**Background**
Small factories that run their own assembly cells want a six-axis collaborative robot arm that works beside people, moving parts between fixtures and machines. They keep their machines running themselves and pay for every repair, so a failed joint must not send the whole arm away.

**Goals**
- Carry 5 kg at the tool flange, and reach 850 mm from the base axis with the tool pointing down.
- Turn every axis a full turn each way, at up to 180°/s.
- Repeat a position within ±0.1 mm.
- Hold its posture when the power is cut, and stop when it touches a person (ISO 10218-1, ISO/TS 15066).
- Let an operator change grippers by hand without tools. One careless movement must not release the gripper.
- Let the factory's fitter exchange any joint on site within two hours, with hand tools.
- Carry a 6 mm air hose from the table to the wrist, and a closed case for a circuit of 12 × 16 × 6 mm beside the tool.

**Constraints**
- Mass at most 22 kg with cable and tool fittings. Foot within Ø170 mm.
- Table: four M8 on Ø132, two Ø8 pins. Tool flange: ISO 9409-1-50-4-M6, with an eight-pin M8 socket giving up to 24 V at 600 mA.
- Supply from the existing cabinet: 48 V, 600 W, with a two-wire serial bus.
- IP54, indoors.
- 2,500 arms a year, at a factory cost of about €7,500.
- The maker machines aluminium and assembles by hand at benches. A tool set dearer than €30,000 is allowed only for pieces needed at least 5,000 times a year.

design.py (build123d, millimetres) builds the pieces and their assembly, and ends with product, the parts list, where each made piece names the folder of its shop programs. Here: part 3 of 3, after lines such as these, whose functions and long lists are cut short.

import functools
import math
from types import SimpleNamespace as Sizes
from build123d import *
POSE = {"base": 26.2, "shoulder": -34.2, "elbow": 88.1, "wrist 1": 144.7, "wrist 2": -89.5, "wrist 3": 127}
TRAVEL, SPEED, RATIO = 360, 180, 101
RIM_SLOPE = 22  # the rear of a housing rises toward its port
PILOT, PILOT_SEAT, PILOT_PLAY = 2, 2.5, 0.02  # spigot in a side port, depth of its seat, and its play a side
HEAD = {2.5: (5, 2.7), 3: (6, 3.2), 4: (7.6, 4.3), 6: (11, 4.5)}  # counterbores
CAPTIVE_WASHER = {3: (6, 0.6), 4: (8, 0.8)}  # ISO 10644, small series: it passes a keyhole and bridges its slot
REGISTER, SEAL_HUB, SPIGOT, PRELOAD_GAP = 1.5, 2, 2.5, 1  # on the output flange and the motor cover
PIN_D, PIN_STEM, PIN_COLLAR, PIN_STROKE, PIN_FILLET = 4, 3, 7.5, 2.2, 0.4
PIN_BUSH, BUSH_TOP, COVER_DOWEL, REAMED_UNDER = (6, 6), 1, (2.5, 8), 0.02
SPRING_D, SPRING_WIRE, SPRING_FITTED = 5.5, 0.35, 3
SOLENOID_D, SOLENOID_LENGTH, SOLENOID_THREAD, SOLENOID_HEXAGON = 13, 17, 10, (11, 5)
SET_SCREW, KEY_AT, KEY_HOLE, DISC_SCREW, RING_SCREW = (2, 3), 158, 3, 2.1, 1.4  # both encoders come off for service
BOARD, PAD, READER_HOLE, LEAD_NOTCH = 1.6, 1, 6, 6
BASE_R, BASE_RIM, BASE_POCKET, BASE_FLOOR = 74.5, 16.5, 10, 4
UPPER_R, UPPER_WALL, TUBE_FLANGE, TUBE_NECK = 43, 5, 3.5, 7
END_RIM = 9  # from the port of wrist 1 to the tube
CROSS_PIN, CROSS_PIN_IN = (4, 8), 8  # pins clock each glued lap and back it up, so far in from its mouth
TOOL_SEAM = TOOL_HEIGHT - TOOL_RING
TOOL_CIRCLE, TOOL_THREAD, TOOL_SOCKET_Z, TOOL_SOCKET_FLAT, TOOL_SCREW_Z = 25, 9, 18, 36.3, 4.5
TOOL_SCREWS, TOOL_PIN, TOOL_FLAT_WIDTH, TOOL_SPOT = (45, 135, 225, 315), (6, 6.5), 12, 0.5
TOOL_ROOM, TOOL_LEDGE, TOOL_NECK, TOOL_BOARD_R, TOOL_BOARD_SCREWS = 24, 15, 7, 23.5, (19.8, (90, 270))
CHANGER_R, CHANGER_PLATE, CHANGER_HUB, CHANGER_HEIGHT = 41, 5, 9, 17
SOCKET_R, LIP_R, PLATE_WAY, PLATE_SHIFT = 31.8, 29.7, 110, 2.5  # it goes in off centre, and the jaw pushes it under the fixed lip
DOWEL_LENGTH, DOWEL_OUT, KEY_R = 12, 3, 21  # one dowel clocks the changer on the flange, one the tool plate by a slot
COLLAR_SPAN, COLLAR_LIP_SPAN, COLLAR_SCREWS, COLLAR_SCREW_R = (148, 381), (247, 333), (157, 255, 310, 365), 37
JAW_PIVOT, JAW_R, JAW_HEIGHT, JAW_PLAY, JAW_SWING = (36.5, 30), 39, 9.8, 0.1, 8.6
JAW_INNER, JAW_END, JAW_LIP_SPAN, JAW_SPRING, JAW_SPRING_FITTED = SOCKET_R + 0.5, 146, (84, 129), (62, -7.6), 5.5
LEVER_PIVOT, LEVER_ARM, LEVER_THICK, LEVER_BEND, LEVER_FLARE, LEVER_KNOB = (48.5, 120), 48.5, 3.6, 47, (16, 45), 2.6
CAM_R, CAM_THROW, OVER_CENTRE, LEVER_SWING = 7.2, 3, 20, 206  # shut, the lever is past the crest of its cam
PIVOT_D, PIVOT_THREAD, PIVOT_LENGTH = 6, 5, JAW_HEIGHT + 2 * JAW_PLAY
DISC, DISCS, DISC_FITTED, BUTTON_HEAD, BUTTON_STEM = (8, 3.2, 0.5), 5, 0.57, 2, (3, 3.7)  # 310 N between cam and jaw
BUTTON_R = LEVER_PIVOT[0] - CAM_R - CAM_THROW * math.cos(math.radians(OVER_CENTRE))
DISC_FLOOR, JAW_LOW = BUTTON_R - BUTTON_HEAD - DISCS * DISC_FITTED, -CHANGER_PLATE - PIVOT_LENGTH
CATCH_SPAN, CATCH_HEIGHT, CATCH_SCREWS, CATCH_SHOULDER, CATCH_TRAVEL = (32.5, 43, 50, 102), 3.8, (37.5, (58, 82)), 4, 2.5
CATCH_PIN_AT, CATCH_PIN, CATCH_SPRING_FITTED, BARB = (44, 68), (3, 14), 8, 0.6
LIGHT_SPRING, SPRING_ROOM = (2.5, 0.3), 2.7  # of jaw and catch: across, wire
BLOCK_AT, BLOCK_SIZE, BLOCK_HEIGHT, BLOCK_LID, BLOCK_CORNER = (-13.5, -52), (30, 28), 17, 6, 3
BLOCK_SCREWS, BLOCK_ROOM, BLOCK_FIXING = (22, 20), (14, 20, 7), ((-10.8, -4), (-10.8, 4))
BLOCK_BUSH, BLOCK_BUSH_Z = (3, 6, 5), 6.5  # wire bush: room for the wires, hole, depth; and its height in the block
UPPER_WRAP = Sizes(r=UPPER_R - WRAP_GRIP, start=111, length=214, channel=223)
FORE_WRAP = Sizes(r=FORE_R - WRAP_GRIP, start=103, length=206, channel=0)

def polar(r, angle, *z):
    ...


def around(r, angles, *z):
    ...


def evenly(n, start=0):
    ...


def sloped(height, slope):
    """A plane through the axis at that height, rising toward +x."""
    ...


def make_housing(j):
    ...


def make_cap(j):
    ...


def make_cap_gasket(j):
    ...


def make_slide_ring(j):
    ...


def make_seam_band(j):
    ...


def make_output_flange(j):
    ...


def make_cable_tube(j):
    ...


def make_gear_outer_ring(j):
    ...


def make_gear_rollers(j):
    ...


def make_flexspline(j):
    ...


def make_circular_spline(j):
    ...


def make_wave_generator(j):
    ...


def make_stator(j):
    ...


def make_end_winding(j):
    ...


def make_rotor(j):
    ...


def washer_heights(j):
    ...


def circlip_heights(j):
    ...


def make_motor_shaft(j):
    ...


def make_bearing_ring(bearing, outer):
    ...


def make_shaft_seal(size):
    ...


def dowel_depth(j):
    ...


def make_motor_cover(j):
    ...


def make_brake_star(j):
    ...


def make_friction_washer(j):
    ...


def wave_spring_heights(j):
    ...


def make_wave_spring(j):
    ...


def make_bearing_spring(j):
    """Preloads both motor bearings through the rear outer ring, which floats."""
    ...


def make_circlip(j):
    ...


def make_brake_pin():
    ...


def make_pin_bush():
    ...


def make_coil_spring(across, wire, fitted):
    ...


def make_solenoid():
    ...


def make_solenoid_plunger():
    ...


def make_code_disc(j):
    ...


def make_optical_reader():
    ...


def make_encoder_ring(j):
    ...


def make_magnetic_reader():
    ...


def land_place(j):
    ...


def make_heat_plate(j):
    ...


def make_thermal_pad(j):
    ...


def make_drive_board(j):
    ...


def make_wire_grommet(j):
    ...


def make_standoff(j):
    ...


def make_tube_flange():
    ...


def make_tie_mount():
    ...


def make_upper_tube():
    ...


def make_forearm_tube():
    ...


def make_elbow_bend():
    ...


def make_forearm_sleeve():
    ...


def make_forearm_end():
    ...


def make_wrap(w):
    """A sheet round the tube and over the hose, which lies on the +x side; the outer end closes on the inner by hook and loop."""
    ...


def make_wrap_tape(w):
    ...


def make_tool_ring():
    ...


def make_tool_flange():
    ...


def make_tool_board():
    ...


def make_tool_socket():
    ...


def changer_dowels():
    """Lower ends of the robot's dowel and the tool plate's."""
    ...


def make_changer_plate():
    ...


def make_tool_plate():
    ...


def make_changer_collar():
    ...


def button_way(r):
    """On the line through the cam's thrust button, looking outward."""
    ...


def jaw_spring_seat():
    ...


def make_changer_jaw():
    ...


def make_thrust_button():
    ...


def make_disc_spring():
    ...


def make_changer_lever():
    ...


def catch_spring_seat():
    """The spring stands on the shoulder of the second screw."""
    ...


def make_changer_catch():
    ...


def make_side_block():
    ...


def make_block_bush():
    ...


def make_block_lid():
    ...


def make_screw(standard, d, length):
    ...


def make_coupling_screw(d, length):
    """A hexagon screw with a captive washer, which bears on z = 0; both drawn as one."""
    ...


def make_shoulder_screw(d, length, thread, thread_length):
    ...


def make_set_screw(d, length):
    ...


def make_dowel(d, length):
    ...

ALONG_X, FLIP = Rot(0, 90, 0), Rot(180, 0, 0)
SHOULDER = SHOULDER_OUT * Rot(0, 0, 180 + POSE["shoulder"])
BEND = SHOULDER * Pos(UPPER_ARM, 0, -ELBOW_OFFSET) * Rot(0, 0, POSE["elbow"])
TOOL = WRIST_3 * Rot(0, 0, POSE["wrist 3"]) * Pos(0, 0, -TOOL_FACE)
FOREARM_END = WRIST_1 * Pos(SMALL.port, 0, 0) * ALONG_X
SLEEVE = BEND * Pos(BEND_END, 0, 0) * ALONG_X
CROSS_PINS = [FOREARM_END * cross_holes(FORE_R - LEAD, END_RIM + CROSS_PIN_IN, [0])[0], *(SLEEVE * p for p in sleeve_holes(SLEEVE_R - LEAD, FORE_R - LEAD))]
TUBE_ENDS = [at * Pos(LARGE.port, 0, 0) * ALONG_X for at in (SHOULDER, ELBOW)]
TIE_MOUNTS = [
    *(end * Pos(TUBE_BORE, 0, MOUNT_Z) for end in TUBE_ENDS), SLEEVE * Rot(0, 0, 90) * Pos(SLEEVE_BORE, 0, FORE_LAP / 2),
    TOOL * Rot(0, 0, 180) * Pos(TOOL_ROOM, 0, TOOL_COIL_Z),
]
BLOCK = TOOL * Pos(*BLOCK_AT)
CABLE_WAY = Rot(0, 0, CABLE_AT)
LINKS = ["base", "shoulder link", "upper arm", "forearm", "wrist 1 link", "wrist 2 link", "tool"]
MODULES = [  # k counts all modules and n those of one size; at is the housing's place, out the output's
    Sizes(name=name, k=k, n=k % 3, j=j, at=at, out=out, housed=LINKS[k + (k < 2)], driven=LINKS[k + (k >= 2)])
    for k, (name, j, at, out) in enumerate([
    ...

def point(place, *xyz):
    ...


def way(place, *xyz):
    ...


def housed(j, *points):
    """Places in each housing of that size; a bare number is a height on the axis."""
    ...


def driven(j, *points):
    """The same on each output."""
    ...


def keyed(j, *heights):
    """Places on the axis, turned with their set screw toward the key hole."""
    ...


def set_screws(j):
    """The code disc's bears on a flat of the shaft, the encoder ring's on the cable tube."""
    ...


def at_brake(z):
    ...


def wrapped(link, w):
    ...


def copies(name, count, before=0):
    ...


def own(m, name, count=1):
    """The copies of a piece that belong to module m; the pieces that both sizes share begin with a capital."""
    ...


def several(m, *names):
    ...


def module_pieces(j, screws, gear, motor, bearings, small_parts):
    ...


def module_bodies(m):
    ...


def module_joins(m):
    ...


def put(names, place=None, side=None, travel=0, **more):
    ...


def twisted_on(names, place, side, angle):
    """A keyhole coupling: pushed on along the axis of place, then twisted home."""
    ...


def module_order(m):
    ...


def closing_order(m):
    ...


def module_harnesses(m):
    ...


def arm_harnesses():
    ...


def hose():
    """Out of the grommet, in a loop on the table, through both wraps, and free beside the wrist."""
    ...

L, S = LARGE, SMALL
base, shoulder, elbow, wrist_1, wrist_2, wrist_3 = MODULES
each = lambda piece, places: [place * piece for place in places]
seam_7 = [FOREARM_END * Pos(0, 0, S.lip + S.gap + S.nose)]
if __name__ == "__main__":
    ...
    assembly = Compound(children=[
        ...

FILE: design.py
        *each(make_bearing_ring(L.tube_bearing, True), housed(L, L.plate_z - 1)),  # Large tube bearing outer ring
        *each(make_bearing_ring(L.tube_bearing, False), driven(L, L.plate_z - 1)),  # Large tube bearing inner ring
        *each(make_encoder_ring(L), keyed(L, L.tube_end)),  # Large encoder ring
        *each(make_thermal_pad(L), [p * land_place(L) for p in housed(L, L.land_top)]),  # Large thermal pad
        *each(make_drive_board(L), housed(L, L.board_z)),  # Large drive board
        *each(make_wire_grommet(L), housed(L, L.board_z)),  # Large wire grommet
        *each(make_standoff(L), housed(L, *around(L.post_r, L.posts, L.board_z + BOARD))),  # Large standoff
        *each(make_housing(S), housed(S)),  # Small housing
        *each(make_cap(S), housed(S)),  # Small cap
        *each(make_cap_gasket(S), [p * sloped(S.rim, RIM_SLOPE).location for p in housed(S)]),  # Small cap gasket
        *each(make_slide_ring(S), housed(S, S.end + S.nose) + seam_7),  # Small slide ring
        *each(make_seam_band(S), housed(S, S.end + S.nose) + seam_7),  # Small seam band
        *each(make_output_flange(S), driven(S)),  # Small output flange
        *each(make_screw("ISO4762", S.screw, 8), [p * FLIP for p in driven(S, *around(S.out_r, evenly(S.out_n), HEAD[S.screw][1] - S.out - PILOT))]),  # Small output screw
        *each(make_coupling_screw(S.screw, 8), driven(S, *around(S.ring_r, S.keyholes, S.lip - S.out))[:16] + [FOREARM_END * Pos(p) for p in around(S.ring_r, S.keyholes, S.lip)]),  # Small coupling screw
        *each(make_cable_tube(S), driven(S)),  # Small cable tube
        *each(make_shaft_seal(S.inner_seal), [p * FLIP for p in driven(S, S.gear_front + REGISTER)]),  # Small inner seal
        *each(make_gear_outer_ring(S), housed(S)),  # Small gear outer ring
        *each(make_gear_rollers(S), housed(S)),  # Small gear rollers
        *each(make_flexspline(S), housed(S)),  # Small flexspline
        *each(make_circular_spline(S), driven(S)),  # Small circular spline
        *each(make_wave_generator(S), housed(S)),  # Small wave generator
        *each(make_screw("ISO4762", S.screw, 20), [p * FLIP for p in housed(S, *around(S.ring_r, evenly(S.ring_n), S.gear_back - S.gear_ring))]),  # Small gear screw
        *each(make_shaft_seal(S.seal), housed(S, S.gear_back)),  # Small shaft seal
        *each(make_bearing_ring(S.bearing, True), housed(S, S.web, S.rear_z)),  # Small shaft bearing outer ring
        *each(make_bearing_ring(S.bearing, False), housed(S, S.web, S.rear_z)),  # Small shaft bearing inner ring
        *each(make_bearing_spring(S), housed(S, S.rear_top)),  # Small bearing spring
        *each(make_stator(S), housed(S)),  # Small stator
        *each(make_end_winding(S), housed(S, S.stack_z - S.winding, S.stack_z + S.stack)),  # Small end winding
        *each(make_rotor(S), housed(S)),  # Small rotor
        *each(make_motor_shaft(S), keyed(S)),  # Small motor shaft
        *each(make_motor_cover(S), housed(S)),  # Small motor cover
        *each(make_circlip(S), housed(S, *circlip_heights(S))),  # Small circlip
        *each(make_brake_star(S), housed(S, S.star_z)),  # Small brake star
        *each(make_friction_washer(S), keyed(S, *washer_heights(S))),  # Small friction washer
        *each(make_wave_spring(S), housed(S, *wave_spring_heights(S))),  # Small wave spring
        *each(make_code_disc(S), keyed(S, S.disc_top)),  # Small code disc
        *each(make_heat_plate(S), housed(S)),  # Small heat plate
        *each(make_bearing_ring(S.tube_bearing, True), housed(S, S.plate_z - 1)),  # Small tube bearing outer ring
        *each(make_bearing_ring(S.tube_bearing, False), driven(S, S.plate_z - 1)),  # Small tube bearing inner ring
        *each(make_encoder_ring(S), keyed(S, S.tube_end)),  # Small encoder ring
        *each(make_thermal_pad(S), [p * land_place(S) for p in housed(S, S.land_top)]),  # Small thermal pad
        *each(make_drive_board(S), housed(S, S.board_z)),  # Small drive board
        *each(make_wire_grommet(S), housed(S, S.board_z)),  # Small wire grommet
        *each(make_standoff(S), housed(S, *around(S.post_r, S.posts, S.board_z + BOARD))),  # Small standoff
        *each(make_screw("ISO4762", 3, 30), [p for j in (L, S) for p in housed(j, *around(j.tie_r, j.ties, j.plate_top))]),  # Cover screw
        *each(make_screw("ISO7380", 3, 8), [p for j in (L, S) for p in housed(j, *around(j.post_r, j.posts, j.well_z))]),  # Cap screw
        *each(make_brake_pin(), at_brake(0)),  # Brake pin
        *each(make_pin_bush(), at_brake(BUSH_TOP)),  # Pin bush
        *each(make_coil_spring(SPRING_D, SPRING_WIRE, SPRING_FITTED), at_brake(BUSH_TOP)),  # Brake spring
        *each(make_dowel(*COVER_DOWEL), [p for j in (L, S) for p in housed(j, polar(j.tie_r, j.pin_at, j.plate_z - dowel_depth(j)))]),  # Cover dowel
        *each(make_set_screw(*SET_SCREW), set_screws(L) + set_screws(S)),  # Set screw
        *each(make_solenoid(), at_brake(L.plate_top - L.deck)),  # Brake solenoid
        *each(make_solenoid_plunger(), at_brake(L.plate_top - L.deck)),  # Solenoid plunger
        *each(make_optical_reader(), [p for j in (L, S) for p in housed(j, polar(j.reader_r, j.reader_at, j.board_z))]),  # Optical reader
        *each(make_magnetic_reader(), [p for j in (L, S) for p in housed(j, (2 - j.magnet_r, 0, j.board_z))]),  # Magnetic reader
        *each(make_tube_flange(), TUBE_ENDS),  # Tube flange
        *each(make_tie_mount(), TIE_MOUNTS),  # Tie mount
        TUBE_ENDS[0] * Pos(0, 0, TUBE_NECK) * make_upper_tube(),  # Upper tube-1
        *each(make_screw("ISO4762", 4, 10), [end * Pos(p) for end in TUBE_ENDS for p in around(L.ring_r, evenly(L.ring_n), TUBE_FLANGE)]),  # Tube screw
        BEND * make_elbow_bend(),  # Elbow bend-1
        SLEEVE * make_forearm_sleeve(),  # Forearm sleeve-1
        FOREARM_END * Pos(0, 0, END_RIM) * make_forearm_tube(),  # Forearm tube-1
        FOREARM_END * make_forearm_end(),  # Forearm end-1
        *each(make_dowel(*CROSS_PIN), [p * FLIP for p in CROSS_PINS]),  # Forearm pin
        TOOL * make_tool_flange(),  # Tool flange-1
        TOOL * Pos(0, 0, TOOL_SEAM) * make_tool_ring(),  # Tool ring-1
        TOOL * Pos(S.r - TOOL_SPOT, 0, TOOL_SEAM + TOOL_SCREW_Z) * ALONG_X * make_screw("ISO7380", 3, 14),  # Ring screw-1
        *each(make_coupling_screw(S.screw, 20), driven(S, *around(S.ring_r, S.keyholes, S.lip - S.out))[16:]),  # Tool coupling screw
        TOOL * Pos(0, 0, TOOL_LEDGE) * make_tool_board(),  # Tool board-1
        *each(make_screw("ISO7380", 3, 6), [TOOL * Pos(p) for p in around(*TOOL_BOARD_SCREWS, TOOL_LEDGE + BOARD)]),  # Tool board screw
        TOOL * Pos(TOOL_SOCKET_FLAT, 0, TOOL_SOCKET_Z) * ALONG_X * make_tool_socket(),  # Tool socket-1
        TOOL * make_changer_plate(),  # Changer plate-1
        *each(make_dowel(TOOL_PIN[0], DOWEL_LENGTH), [TOOL * Pos(p) for p in changer_dowels()]),  # Changer dowel
        *each(make_screw("ISO7380", 6, 12), [TOOL * Pos(p) * FLIP for p in around(TOOL_CIRCLE, TOOL_SCREWS, HEAD[6][1] - CHANGER_HUB)]),  # Changer screw
        TOOL * make_changer_collar(),  # Changer collar-1
        *each(make_screw("ISO10642", 3, 10), [TOOL * Pos(p) for p in around(COLLAR_SCREW_R, COLLAR_SCREWS, -0.04)]),  # Collar screw
        TOOL * make_changer_jaw(),  # Changer jaw-1
        TOOL * jaw_spring_seat() * make_coil_spring(*LIGHT_SPRING, JAW_SPRING_FITTED),  # Jaw spring-1
        *each(make_disc_spring(), [TOOL * button_way(DISC_FLOOR + (k + 0.5) * DISC_FITTED) * Rot(180 * k, 0, 0) for k in range(DISCS)]),  # Disc spring
        TOOL * button_way(BUTTON_R) * make_thrust_button(),  # Thrust button-1
        TOOL * make_tool_plate(),  # Tool plate-1
        TOOL * make_changer_lever(),  # Changer lever-1
        *each(make_shoulder_screw(PIVOT_D, PIVOT_LENGTH, PIVOT_THREAD, CHANGER_PLATE), [TOOL * Pos(polar(*p, -CHANGER_PLATE)) * FLIP for p in (JAW_PIVOT, LEVER_PIVOT)]),  # Pivot screw
        TOOL * Pos(0, 0, JAW_PLAY) * make_changer_catch(),  # Changer catch-1
        TOOL * Pos(polar(*CATCH_PIN_AT, JAW_PLAY + CATCH_HEIGHT - CATCH_PIN[1])) * make_dowel(*CATCH_PIN),  # Catch pin-1
        TOOL * catch_spring_seat() * make_coil_spring(*LIGHT_SPRING, CATCH_SPRING_FITTED),  # Catch spring-1
        *each(make_shoulder_screw(CATCH_SHOULDER, CATCH_HEIGHT + 2 * JAW_PLAY, 3, 4), [TOOL * Pos(p) for p in around(*CATCH_SCREWS)]),  # Catch screw
        BLOCK * make_side_block(),  # Side block-1
        BLOCK * Pos(BLOCK_SIZE[0] / 2, 0, BLOCK_BUSH_Z) * ALONG_X * make_block_bush(),  # Block bush-1
        BLOCK * Pos(0, 0, BLOCK_HEIGHT) * make_block_lid(),  # Block lid-1
        *each(make_screw("ISO4762", 2.5, 8), [BLOCK * p * Pos(0, 0, BLOCK_HEIGHT - HEAD[2.5][1]) for p in GridLocations(*BLOCK_SCREWS, 2, 2)]),  # Lid screw
        *each(make_screw("ISO7380", 3, 10), [BLOCK * Pos(*p, -CHANGER_PLATE) * FLIP for p in BLOCK_FIXING]),  # Block screw
        wrapped(SHOULDER, UPPER_WRAP) * make_wrap(UPPER_WRAP),  # Upper wrap-1
        wrapped(BEND, FORE_WRAP) * make_wrap(FORE_WRAP),  # Forearm wrap-1
        wrapped(SHOULDER, UPPER_WRAP) * make_wrap_tape(UPPER_WRAP),  # Upper wrap tape-1
        wrapped(BEND, FORE_WRAP) * make_wrap_tape(FORE_WRAP),  # Forearm wrap tape-1
    ])

    def made(folder, material, finish, **more):
        return {"folder": folder, "material": material, "finish": finish, **more}

    def bought(name, material, finish, grams, **more):
        return {"bought": name, "material": material, "finish": finish, "grams": grams, **more}

    def sprung(copy, seat, length, on, moves):
        return {"copy": copy, "from": [on, point(seat, 0, 0, 0)], "to": [moves, point(seat, 0, 0, length)]}

    def male(d, pitch, length):
        return [{"male": True, "d": d, "pitch": pitch, "from": [0, 0, 0], "to": [0, 0, -length]}]

    ALLOY, BLACK = "aluminium 6061-T6", "black anodised"
    def coupling_screw(d, pitch, length, grams):
        across, thick = CAPTIVE_WASHER[d]
        return bought(f"hexagon screw M{d} x {length}, 8.8, with captive washer {across} x {thick}, ISO 10644",
            "steel", "zinc steel", grams, threads=male(d, pitch, length - thick))

    SOLENOID = "tubular push solenoid 12 V, 2 W, 13 x 17, 0.55 N at stroke 2.2, 2 N held, nose M10 x 1, hexagon 11, axial leads"
    wrist_screws = copies("Small coupling screw", 8, 16)  # of the fixed coupling between forearm and wrist 1
    bodies = {
        "base": ["Base-1", "Cable bush-1", "Cable saddle-1", "Earth washer-1", "Earth screw-1", "Table grommet-1",
            *copies("Base bolt", 4), *copies("Saddle screw", 2)],
        "shoulder link": [],
        "upper arm": ["Upper tube-1", "Upper wrap-1", "Upper wrap tape-1", *copies("Tube flange", 2),
            *copies("Tie mount", 2), *copies("Tube screw", 24)],
        "forearm": ["Elbow bend-1", "Forearm sleeve-1", "Forearm tube-1", "Forearm end-1", *copies("Forearm pin", 5), "Forearm wrap-1",
            "Forearm wrap tape-1", "Tie mount-3", "Small slide ring-4", "Small seam band-4", *wrist_screws],
        "wrist 1 link": [],
        "wrist 2 link": [],
        "tool": [
            "Tool flange-1", "Tool ring-1", "Ring screw-1", "Tool board-1", "Tool socket-1", "Tie mount-4",
            *copies("Tool board screw", 2), *copies("Tool coupling screw", 8),
            "Changer plate-1", "Changer collar-1", "Jaw spring-1", "Catch spring-1", *copies("Changer dowel", 2), *copies("Changer screw", 4),
            *copies("Collar screw", 4), *copies("Pivot screw", 2), *copies("Catch screw", 2),
            "Tool plate-1", "Side block-1", "Block bush-1", "Block lid-1", *copies("Lid screw", 4), *copies("Block screw", 2),
        ],
        "changer jaw": ["Changer jaw-1", "Thrust button-1", *copies("Disc spring", DISCS)],
        "changer lever": ["Changer lever-1"],
        "changer catch": ["Changer catch-1", "Catch pin-1"],
    }
    for module in MODULES:
        for body, names in module_bodies(module).items():
            bodies.setdefault(body, []).extend(name for name in names if name not in wrist_screws)
    axis = lambda place, *xyz: {"at": point(place, *(xyz or (0, 0, 0))), "axis": way(place, 0, 0, 1)}
    started = lambda m: put(own(m, "coupling screw", len(m.j.keyholes)), m.out, (0, 0, 1), 20)
    UPWARD, DOWNWARD, OUTWARD = (0, 0, 1), (0, 0, -1), (1, 0, 0)
    tube_screws = [
        put([name], path=[way(end, 0, 0, 15), way(end, *polar(80, angle, 0))])
        for name, (end, angle) in zip(copies("Tube screw", 24), [(end, angle) for end in TUBE_ENDS for angle in evenly(L.ring_n)])
    ]

    product = {
        "name": "Six-axis collaborative robot arm, 5 kg, 850 mm",
        "yearly": 2500,

        "pieces": {
            **module_pieces(
                L, ("ISO4762 M4x30", "ISO4762 M4x10"),
                ("strain wave reducer, hat type with crossed roller bearing, size 25, 100 to 1, 108 N m average, 157 N m peak",
                    (500, 75, 125, 445, 165)),
                ("frameless torque motor 85 x 13, bore 51, 1.4 N m at 11.7 A, 48 V, 3800 rpm without load, radial leads", (164, 84, 120)),
                (("ball bearing 6806-2Z, 30 x 42 x 7, greased for life", 15, 10), ("ball bearing 6704-2Z, 20 x 27 x 4, greased for life", 3.6, 2.3)),
                (("rotary shaft seal 30 x 40 x 4, nbr", 3.6), ("retaining ring, circlip DIN 471 for a 30 shaft", 3.2),
                    ("wave spring washer 30 x 38 x 0.4, three waves, free height 2.8, 61 N at 1", 1.3),
                 ("reflective encoder code disc 54 on a hub, bore 30, 2000 lines", 5), ("magnetic encoder ring 34, bore 20, nonius tracks", 13),
                 ("brass standoff M3 x 12, stud 6, thread 7 deep", 2.6), ("rotary shaft seal 28 x 35 x 4, nbr, springless", 2),
                 ("wave spring washer 37 x 41.6 x 0.4, three waves, free height 3.5, 50 N at 1", 0.9),
                 ("slit rubber grommet for a 16 mm hole in a 1.6 panel, grips 2.5 to 4", 1)),
            ),
            **module_pieces(
                S, ("ISO4762 M3x20", "ISO4762 M3x8"),
                ("strain wave reducer, hat type with crossed roller bearing, size 14, 100 to 1, 11 N m average, 28 N m peak", (185, 25, 45, 125, 30)),
                ("frameless torque motor 50 x 8, bore 26, 0.25 N m at 2 A, 48 V, 3650 rpm without load", (50, 16, 32.5)),
                (("ball bearing 6803-2Z, 17 x 26 x 5, greased for life", 5, 3), ("ball bearing 6701-2Z, 12 x 18 x 4, greased for life", 2, 1.1)),
                (("rotary shaft seal 17 x 25 x 3, nbr", 1.5), ("retaining ring, circlip DIN 471 for a 17 shaft", 0.8),
                    ("wave spring washer 17 x 23 x 0.2, three waves, free height 2.3, 25 N at 0.8", 0.28),
                 ("reflective encoder code disc 31.6 on a hub, bore 17, 1250 lines", 2.4), ("magnetic encoder ring 23, bore 12, nonius tracks", 7),
                 ("brass standoff M3 x 10, stud 6, thread 7 deep", 2.2), ("rotary shaft seal 16 x 22 x 3, nbr, springless", 1),
                 ("wave spring washer 21 x 25.6 x 0.2, three waves, free height 2.6, 20 N at 1", 0.27),
                 ("slit rubber grommet for an 11 mm hole in a 1.6 panel, grips 2.2 to 3", 0.5)),
            ),
            "Large coupling screw": coupling_screw(L.screw, 0.7, 10, 1.95),
            "Small coupling screw": coupling_screw(S.screw, 0.5, 8, 0.85),
            "Brake pin": made("brake_pin", "stainless steel 420", "bright steel"),
            "Pin bush": bought("plain bush 4 x 6 x 6, oiled bronze", "sintered bronze", "bronze", 0.65),
            "Cover dowel": {"bought": "ISO2338 2.5x8"},
            "Set screw": {"bought": "ISO4026 M2x3"},
            "Brake spring": made("brake_spring", "stainless steel 304", "bright steel"),
            "Brake solenoid": bought(SOLENOID, "steel", "zinc steel", 11, threads=male(SOLENOID_THREAD, 1, 4)),
            "Solenoid plunger": bought(SOLENOID, "steel", "bright steel", 2),
            "Optical reader": bought("reflective optical encoder reader, quadrature, 3.3 V, board mount", "plastic", "black plastic", 0.4),
            "Magnetic reader": bought("magnetic absolute encoder reader, 18 bit, SPI, 3.3 V, board mount", "plastic", "black plastic", 0.2),
            "Cover screw": {"bought": "ISO4762 M3x30"},
            "Cap screw": {"bought": "ISO7380 M3x8", "finish": "stainless steel"},
            "Base": made("base", ALLOY, "aluminium"),
            "Base bolt": bought("button head screw M8, length to suit the table", "stainless steel",
                "stainless steel", 7, hosted=True, threads=male(8, 1.25, BASE_POCKET)),  # drawn to the table top
            "Cable bush": bought("rubber cable bush for an 11 mm hole, 8 mm cable", "rubber", "black rubber", 0.4),
            "Cable saddle": bought("cable saddle clamp for 8 mm cable, two M3 holes", "PA6", "black plastic", 0.7),
            "Saddle screw": {"bought": "ISO4762 M3x6"},
            "Earth washer": bought("serrated lock washer DIN 6798 A 3.2", "spring steel", "zinc steel", 0.06),
            "Earth screw": {"bought": "ISO4762 M3x5"},
            "Table grommet": made("table_grommet", "ABS", "black plastic"),
            "Tube flange": made("tube_flange", ALLOY, "aluminium"),
            "Upper tube": made("upper_tube", ALLOY, "aluminium"),
            "Tie mount": bought("self-adhesive cable tie mount 12 x 10", "PA6", "white plastic", 0.4),
            "Tube screw": {"bought": "ISO4762 M4x10", "finish": "stainless steel"},
            "Elbow bend": made("elbow_bend", "aluminium A356", "#77797b paint"),
            "Forearm sleeve": made("forearm_sleeve", ALLOY, "aluminium"),
            "Forearm tube": made("forearm_tube", ALLOY, "aluminium"),
            "Forearm end": made("forearm_end", "aluminium 7075-T6", "aluminium"),
            "Forearm pin": {"bought": "ISO2338 4x8"},
            "Tool flange": made("tool_flange", ALLOY, "aluminium"),
            "Tool ring": made("tool_ring", ALLOY, "aluminium"),
            "Ring screw": {"bought": "ISO7380 M3x14", "finish": "stainless steel"},
            "Tool coupling screw": coupling_screw(S.screw, 0.5, 20, 1.4),
            "Tool board": made("tool_board", "FR4", "green"),
            "Tool board screw": {"bought": "ISO7380 M3x6"},
            "Tool socket": bought("circular connector M8, 8 pins, panel, front mount, 30 V, 1.5 A, with leads and screw cap",
                "brass", "chrome", 6, threads=male(8, 1, 6)),
            "Changer plate": made("changer_plate", ALLOY, BLACK),
            "Changer dowel": {"bought": "ISO2338 6x12"},
            "Changer screw": {"bought": "ISO7380 M6x12"},
            "Changer collar": made("changer_collar", ALLOY, BLACK),
            "Collar screw": {"bought": "ISO10642 M3x10", "finish": "blackened steel"},
            "Changer jaw": made("changer_jaw", ALLOY, BLACK),
            "Jaw spring": made("jaw_spring", "stainless steel 304", "bright steel"),
            "Disc spring": bought("disc spring 8 x 3.2 x 0.5, free height 0.7, 310 N at 0.57", "spring steel", "blackened steel", 0.17, flexible=True),
            "Thrust button": made("thrust_button", "steel C45", "bright steel"),
            "Tool plate": made("tool_plate", "aluminium 7075-T6", BLACK),
            "Changer catch": made("changer_catch", ALLOY, BLACK),
            "Catch pin": {"bought": "ISO2338 3x14"},
            "Catch spring": made("catch_spring", "stainless steel 304", "bright steel"),
            "Catch screw": bought("low head shoulder screw 4 x 4, M3 x 4", "stainless steel", "stainless steel", 1.2, threads=male(3, 0.5, 4)),
            "Changer lever": made("changer_lever", "alloy steel 42CrMo4", "nickel"),
            "Pivot screw": bought("low head shoulder screw 6 x 10, M5 x 5, 10.9", "alloy steel",
                "nickel", 3.8, threads=male(PIVOT_THREAD, 0.8, CHANGER_PLATE)),
            "Side block": made("side_block", ALLOY, "aluminium"),
            "Block bush": bought("rubber bush with closed skin for a 6 mm hole, wires up to 3 mm", "rubber", "black rubber", 0.2),
            "Block lid": made("block_lid", ALLOY, "aluminium"),
            "Lid screw": {"bought": "ISO4762 M2.5x8"},
            "Block screw": {"bought": "ISO7380 M3x10"},
            "Upper wrap": made("upper_wrap", "fabric", "black fabric", flexible=True),  # polyurethane-coated
            "Forearm wrap": made("forearm_wrap", "fabric", "black fabric", flexible=True),
            **{f"{name} wrap tape": bought("hook and loop tape, 20 wide, low profile", "fabric", "black fabric", 2, flexible=True)
                for name in ("Upper", "Forearm")},
        },
        "bodies": bodies,
        "joins": [
            *[join for m in MODULES for join in module_joins(m)],
            ["Cable bush-1", "Base-1", "press"], ["Block bush-1", "Side block-1", "press"],
            ["Tube flange-1", "Upper tube-1", "weld"], ["Tube flange-2", "Upper tube-1", "weld"],  # TIG, dressed flush
            *[[mount, on, "glue"] for mount, on in zip(copies("Tie mount", 4), (*copies("Tube flange", 2), "Forearm sleeve-1", "Tool flange-1"))],
            ["Forearm sleeve-1", "Elbow bend-1", "glue"], ["Forearm sleeve-1", "Forearm tube-1", "glue"], ["Forearm end-1", "Forearm tube-1", "glue"],
            ["Forearm pin-1", "Forearm end-1", "press"], *[[pin, "Forearm sleeve-1", "press"] for pin in copies("Forearm pin", 4, 1)],  # in the wet epoxy
            ["Small seam band-4", "Small slide ring-4", "press"],  # stretched on
            *[[dowel, "Changer plate-1", "press"] for dowel in copies("Changer dowel", 2)], ["Catch pin-1", "Changer catch-1", "press"],
            ["Upper wrap-1", "Upper tube-1", "clamp"], ["Forearm wrap-1", "Forearm tube-1", "clamp"],  # pulled tight on hook and loop
            ["Upper wrap tape-1", "Upper wrap-1", "sew"], ["Forearm wrap tape-1", "Forearm wrap-1", "sew"],
        ],
        "joints": [
            # two turns on every axis, as the controller allows; the arm meets itself sooner, at the elbow near 160 degrees each way
            *[{"name": m.name, "type": "hinge", "on": LINKS[m.k], "moves": LINKS[m.k + 1], **axis(m.at),
                "range": [-TRAVEL - POSE[m.name], TRAVEL - POSE[m.name]]} for m in MODULES],
            *[{"name": f"{m.name} rotor", "type": "hinge", "on": m.housed, "moves": f"{m.name} rotor", **axis(m.at)} for m in MODULES],
            # a caught star slips at about 1.23 N m in a large joint and 0.2 N m in a small one: 124 and 20 N m at the gear
            *[{"name": f"{m.name} brake slip", "type": "hinge", "on": f"{m.name} rotor", "moves": f"{m.name} brake star",
                **axis(m.at), "holds_by": [own(m, "friction washer", 2)[0], *own(m, "brake star")]} for m in MODULES],
            *[{"name": f"{m.name} brake", "type": "slide", "on": m.housed, "moves": f"{m.name} brake pin", **axis(at), "range": [0, PIN_STROKE]}
                for m, at in zip(MODULES, at_brake(0))],
            {"name": "changer catch", "type": "slide", "on": "tool", "moves": "changer catch", "at": point(TOOL, *polar(*CATCH_PIN_AT, 2)),
                "axis": way(TOOL, *OUTWARD), "range": [0, CATCH_TRAVEL]},
            {"name": "changer lever", "type": "hinge", "on": "tool", "moves": "changer lever", **axis(TOOL, *polar(*LEVER_PIVOT, -9)),
                "range": [0, LEVER_SWING], "holds_by": ["Changer lever-1", "Thrust button-1"], "after": {"changer catch": CATCH_TRAVEL}},
            {"name": "changer jaw", "type": "hinge", "on": "tool", "moves": "changer jaw",
                **axis(TOOL, *polar(*JAW_PIVOT, -9)), "range": [-JAW_SWING, 0]},
        ],
        "stops": [
            *[{"joint": f"{m.name} brake", "at": end, "between": several(m, "Solenoid plunger", "Brake solenoid")}
                for m in MODULES for end in (0, PIN_STROKE)],
            *[{"joint": "changer catch", "at": end, "between": ["Changer catch-1", "Catch screw-1"]} for end in (0, CATCH_TRAVEL)],
            *[{"joint": "changer lever", "at": end, "between": ["Changer lever-1", "Changer jaw-1"]} for end in (0, LEVER_SWING)],
        ],
        "followers": [{"joint": "changer jaw", "between": ["Thrust button-1", "Changer lever-1"], "toward": -1}],
        "couples": [
            {"follows": f"{m.name} rotor", "drive": m.name, "ratio": RATIO if m.k >= 2 else -RATIO,
                "between": several(m, "wave generator", "circular spline"), "unit": True} for m in MODULES
        ],
        "springs": [
            *[sprung(own(m, "Brake spring")[0], at, SPRING_FITTED, m.housed, f"{m.name} brake pin") for m, at in zip(MODULES, at_brake(BUSH_TOP))],
            sprung("Jaw spring-1", TOOL * jaw_spring_seat(), JAW_SPRING_FITTED, "tool", "changer jaw"),
            sprung("Catch spring-1", TOOL * catch_spring_seat(), CATCH_SPRING_FITTED, "tool", "changer catch"),
        ],
        # At top speed the motors make 38 and 40 V, which leaves room for rated torque on 48 V.
        "drives": [{"joint": m.name, "by": several(m, "stator", "rotor"), "rated": m.j.rated, "peak": m.j.peak, "speed": SPEED, "brake": True}
            for m in MODULES],
        "tools": [{"on": "Tool flange-1", "at": point(TOOL, 0, 0, 0), "payload_kg": 5}],
        # Supply: 48 V, 600 W, limited to 12.5 A, from the control cabinet, which plans the moves within that and burns off what the motors feed back.
        # Its stop button slows the arm under power and then cuts the supply; the brake pins spring in.
        # It runs with the RS-485 pair from board to board through the cable tubes, and the pair is ended on the tool board.
        # A fuse stands before each thinner stretch: 5 A at the elbow (J5, AWG22), 3.5 A on each wrist (J2, AWG24), 1 A on the tool board.
        # Each drive board makes 12 V, 0.6 A (gate drivers, brake solenoid on J4) and 3.3 V (two processors, both encoder readers),
        # and its bridge feeds the motor on J3: 11.7 A, 17 A peak in a large joint; 2 A, 3 A peak in a small one.
        # The second processor checks encoders and currents against the limits on the bus, and takes the 12 V away.
        # The tool board switches 0, 12 or 24 V, 0.6 A to the M8 socket, with two digital inputs, two outputs and two analogue inputs.
        "harnesses": [*[harness for m in MODULES for harness in module_harnesses(m)], *arm_harnesses()],
        "cables": [hose()],
        # Screws into metal go in with medium threadlocker, but for the earth and cap screws.
        # Each coupling, once twisted home, is tightened through its seam with an open spanner: M4 to 3 N m, M3 to 1.3 N m.
        # The bus harnesses come finished and tested, and their plugs pass the cable tubes; the base cable gets its housing inside the bush.
        "order": [
            put(["Base-1"]),
            put(["Cable bush-1"], CABLE_WAY, OUTWARD, 20), put(["Cable saddle-1"], CABLE_WAY, UPWARD, 30),
            put(["Earth washer-1"], CABLE_WAY, UPWARD, 30), put([*copies("Saddle screw", 2), "Earth screw-1"], CABLE_WAY, UPWARD, 30),
            put(copies("Base bolt", 4), CABLE_WAY, UPWARD, 40), put(["Table grommet-1"], CABLE_WAY, UPWARD, 20),
            started(base), module_order(base), twisted_on(["@base module"], base.at, 1, -L.twist),
            started(shoulder), module_order(shoulder), twisted_on(["@shoulder module"], shoulder.at, 1, -L.twist),
            {"group": "upper tube", "steps": [put(["Upper tube-1"]),
                *[put([f"{name}-{i + 1}"], end, DOWNWARD, 20) for name in ("Tube flange", "Tie mount") for i, end in enumerate(TUBE_ENDS)]]},
            put(["@upper tube"], TUBE_ENDS[0], UPWARD, 20), *tube_screws[:12],
            module_order(elbow), put(["@elbow module"], TUBE_ENDS[1], DOWNWARD, 20), *tube_screws[12:],
            {"group": "forearm", "steps": [
                put(["Elbow bend-1"]), put(["Forearm sleeve-1"], BEND, OUTWARD, 30), put(["Tie mount-3"], BEND, OUTWARD, 30),
                put(["Forearm tube-1"], BEND, OUTWARD, 30), put(["Forearm end-1"], BEND, OUTWARD, 30),
                *[put([pin], place, UPWARD, 10) for pin, place in zip(copies("Forearm pin", 5), CROSS_PINS)], started(elbow),
            ]},
            twisted_on(["@forearm"], elbow.at, -1, L.twist),
            {"group": "first wrist", "steps": [module_order(wrist_1), put(["@wrist 1 module"]), put(wrist_screws, FOREARM_END, UPWARD, 20)]},
            twisted_on(["@first wrist"], FOREARM_END, -1, S.twist),
            *[step for m, before in ((wrist_2, wrist_1), (wrist_3, wrist_2)) for step in (
                {"group": f"{m.name} with screws", "steps": [module_order(m), put([f"@{m.name} module"]), started(before)]},
                twisted_on([f"@{m.name} with screws"], before.at, -1, S.twist),
            )],
            {"group": "tool flange", "steps": [
                put(["Tool flange-1"]), put(["Tool socket-1"], TOOL, OUTWARD, 20), put(["Tool board-1"], TOOL, UPWARD, 30),
                put(copies("Tool board screw", 2), TOOL, UPWARD, 30), put(["Tie mount-4"], TOOL, UPWARD, 20),
                put(["Tool ring-1"], TOOL, UPWARD, 20), put(["Ring screw-1"], TOOL, OUTWARD, 20),
                put(copies("Tool coupling screw", 8), TOOL, UPWARD, 30),
            ]},
            twisted_on(["@tool flange"], wrist_3.at, -1, S.twist),
            *[step for m in MODULES for step in closing_order(m)],
            put(["Small slide ring-4"], in_place="opened"),
            put(["Small seam band-4"], in_place="opened"),  # parked on the forearm tube, then slid over
            {"group": "changer", "steps": [
                put(["Changer plate-1"]), put(copies("Changer dowel", 2), TOOL, UPWARD, 20), put(["Changer collar-1"], TOOL, DOWNWARD, 20),
                put(copies("Collar screw", 4), TOOL, UPWARD, 20),
                {"group": "catch", "steps": [put(["Changer catch-1"]), put(["Catch spring-1"], TOOL, DOWNWARD, 15)]},
                put(["@catch"], TOOL, UPWARD, 20), put(copies("Catch screw", 2), TOOL, UPWARD, 20),
                put(["Side block-1"], TOOL, UPWARD, 20), put(copies("Block screw", 2), TOOL, DOWNWARD, 25),
                put(["Block bush-1"], TOOL, OUTWARD, 20),
                put(["Block lid-1"], TOOL, UPWARD, 20), put(copies("Lid screw", 4), TOOL, UPWARD, 20),
            ]},
            put(["@changer"], TOOL, DOWNWARD, 30), put(copies("Changer screw", 4), TOOL, DOWNWARD, 30),
            put(["Tool plate-1"], path=[way(TOOL, *polar(PLATE_SHIFT - 0.1, PLATE_WAY, 0)), way(TOOL, 0, 0, -20)]),
            {"group": "jaw", "steps": [
                put(["Changer jaw-1"]), put(["Jaw spring-1"], TOOL * jaw_spring_seat(), DOWNWARD, 10),
                *[put([name], TOOL * button_way(BUTTON_R), UPWARD, 15) for name in (*copies("Disc spring", DISCS), "Thrust button-1")],
            ]},
            put(["@jaw"], TOOL, polar(1, (JAW_PIVOT[1] + JAW_END) / 2, 0), 40), put(["Changer lever-1"], TOOL, DOWNWARD, 30),
            put(copies("Pivot screw", 2), TOOL, DOWNWARD, 25), put(["Catch pin-1"], TOOL, UPWARD, 15),
            put(["Upper wrap-1", "Forearm wrap-1"], in_place="wound"), put(["Upper wrap tape-1", "Forearm wrap tape-1"], in_place="wound"),
        ],
        "show": [
            {"move": {"shoulder": 45, "elbow": 20, "wrist 1": 65}, "seconds": 1.2},
            {"move": {"shoulder": 20, "elbow": 0, "wrist 1": 20}, "seconds": 0.8},
            {"move": {"base": 100, "wrist 2": -60, "wrist 3": -360}, "seconds": 2.2},
            {"move": {"shoulder": 70, "elbow": -15, "wrist 1": 55, "wrist 2": 0}, "seconds": 1.2},
            {"move": {name: 0 for name in POSE}, "seconds": 2.2},
        ],
        "stands": False,
        "part_of": "work table",
        "mounted": ["Base-1", "Table grommet-1"],
        "spec": {
            "grams": 18750,
            "volts": 48, "watts": 600, "ip": 54,
            "loads": [{"on": "Tool flange-1", "newtons": 50, "way": [0, 0, -1]}],
            "mates": [["Base-1", "PCD 132"], ["Tool flange-1", "PCD 50"]],
        },
    }
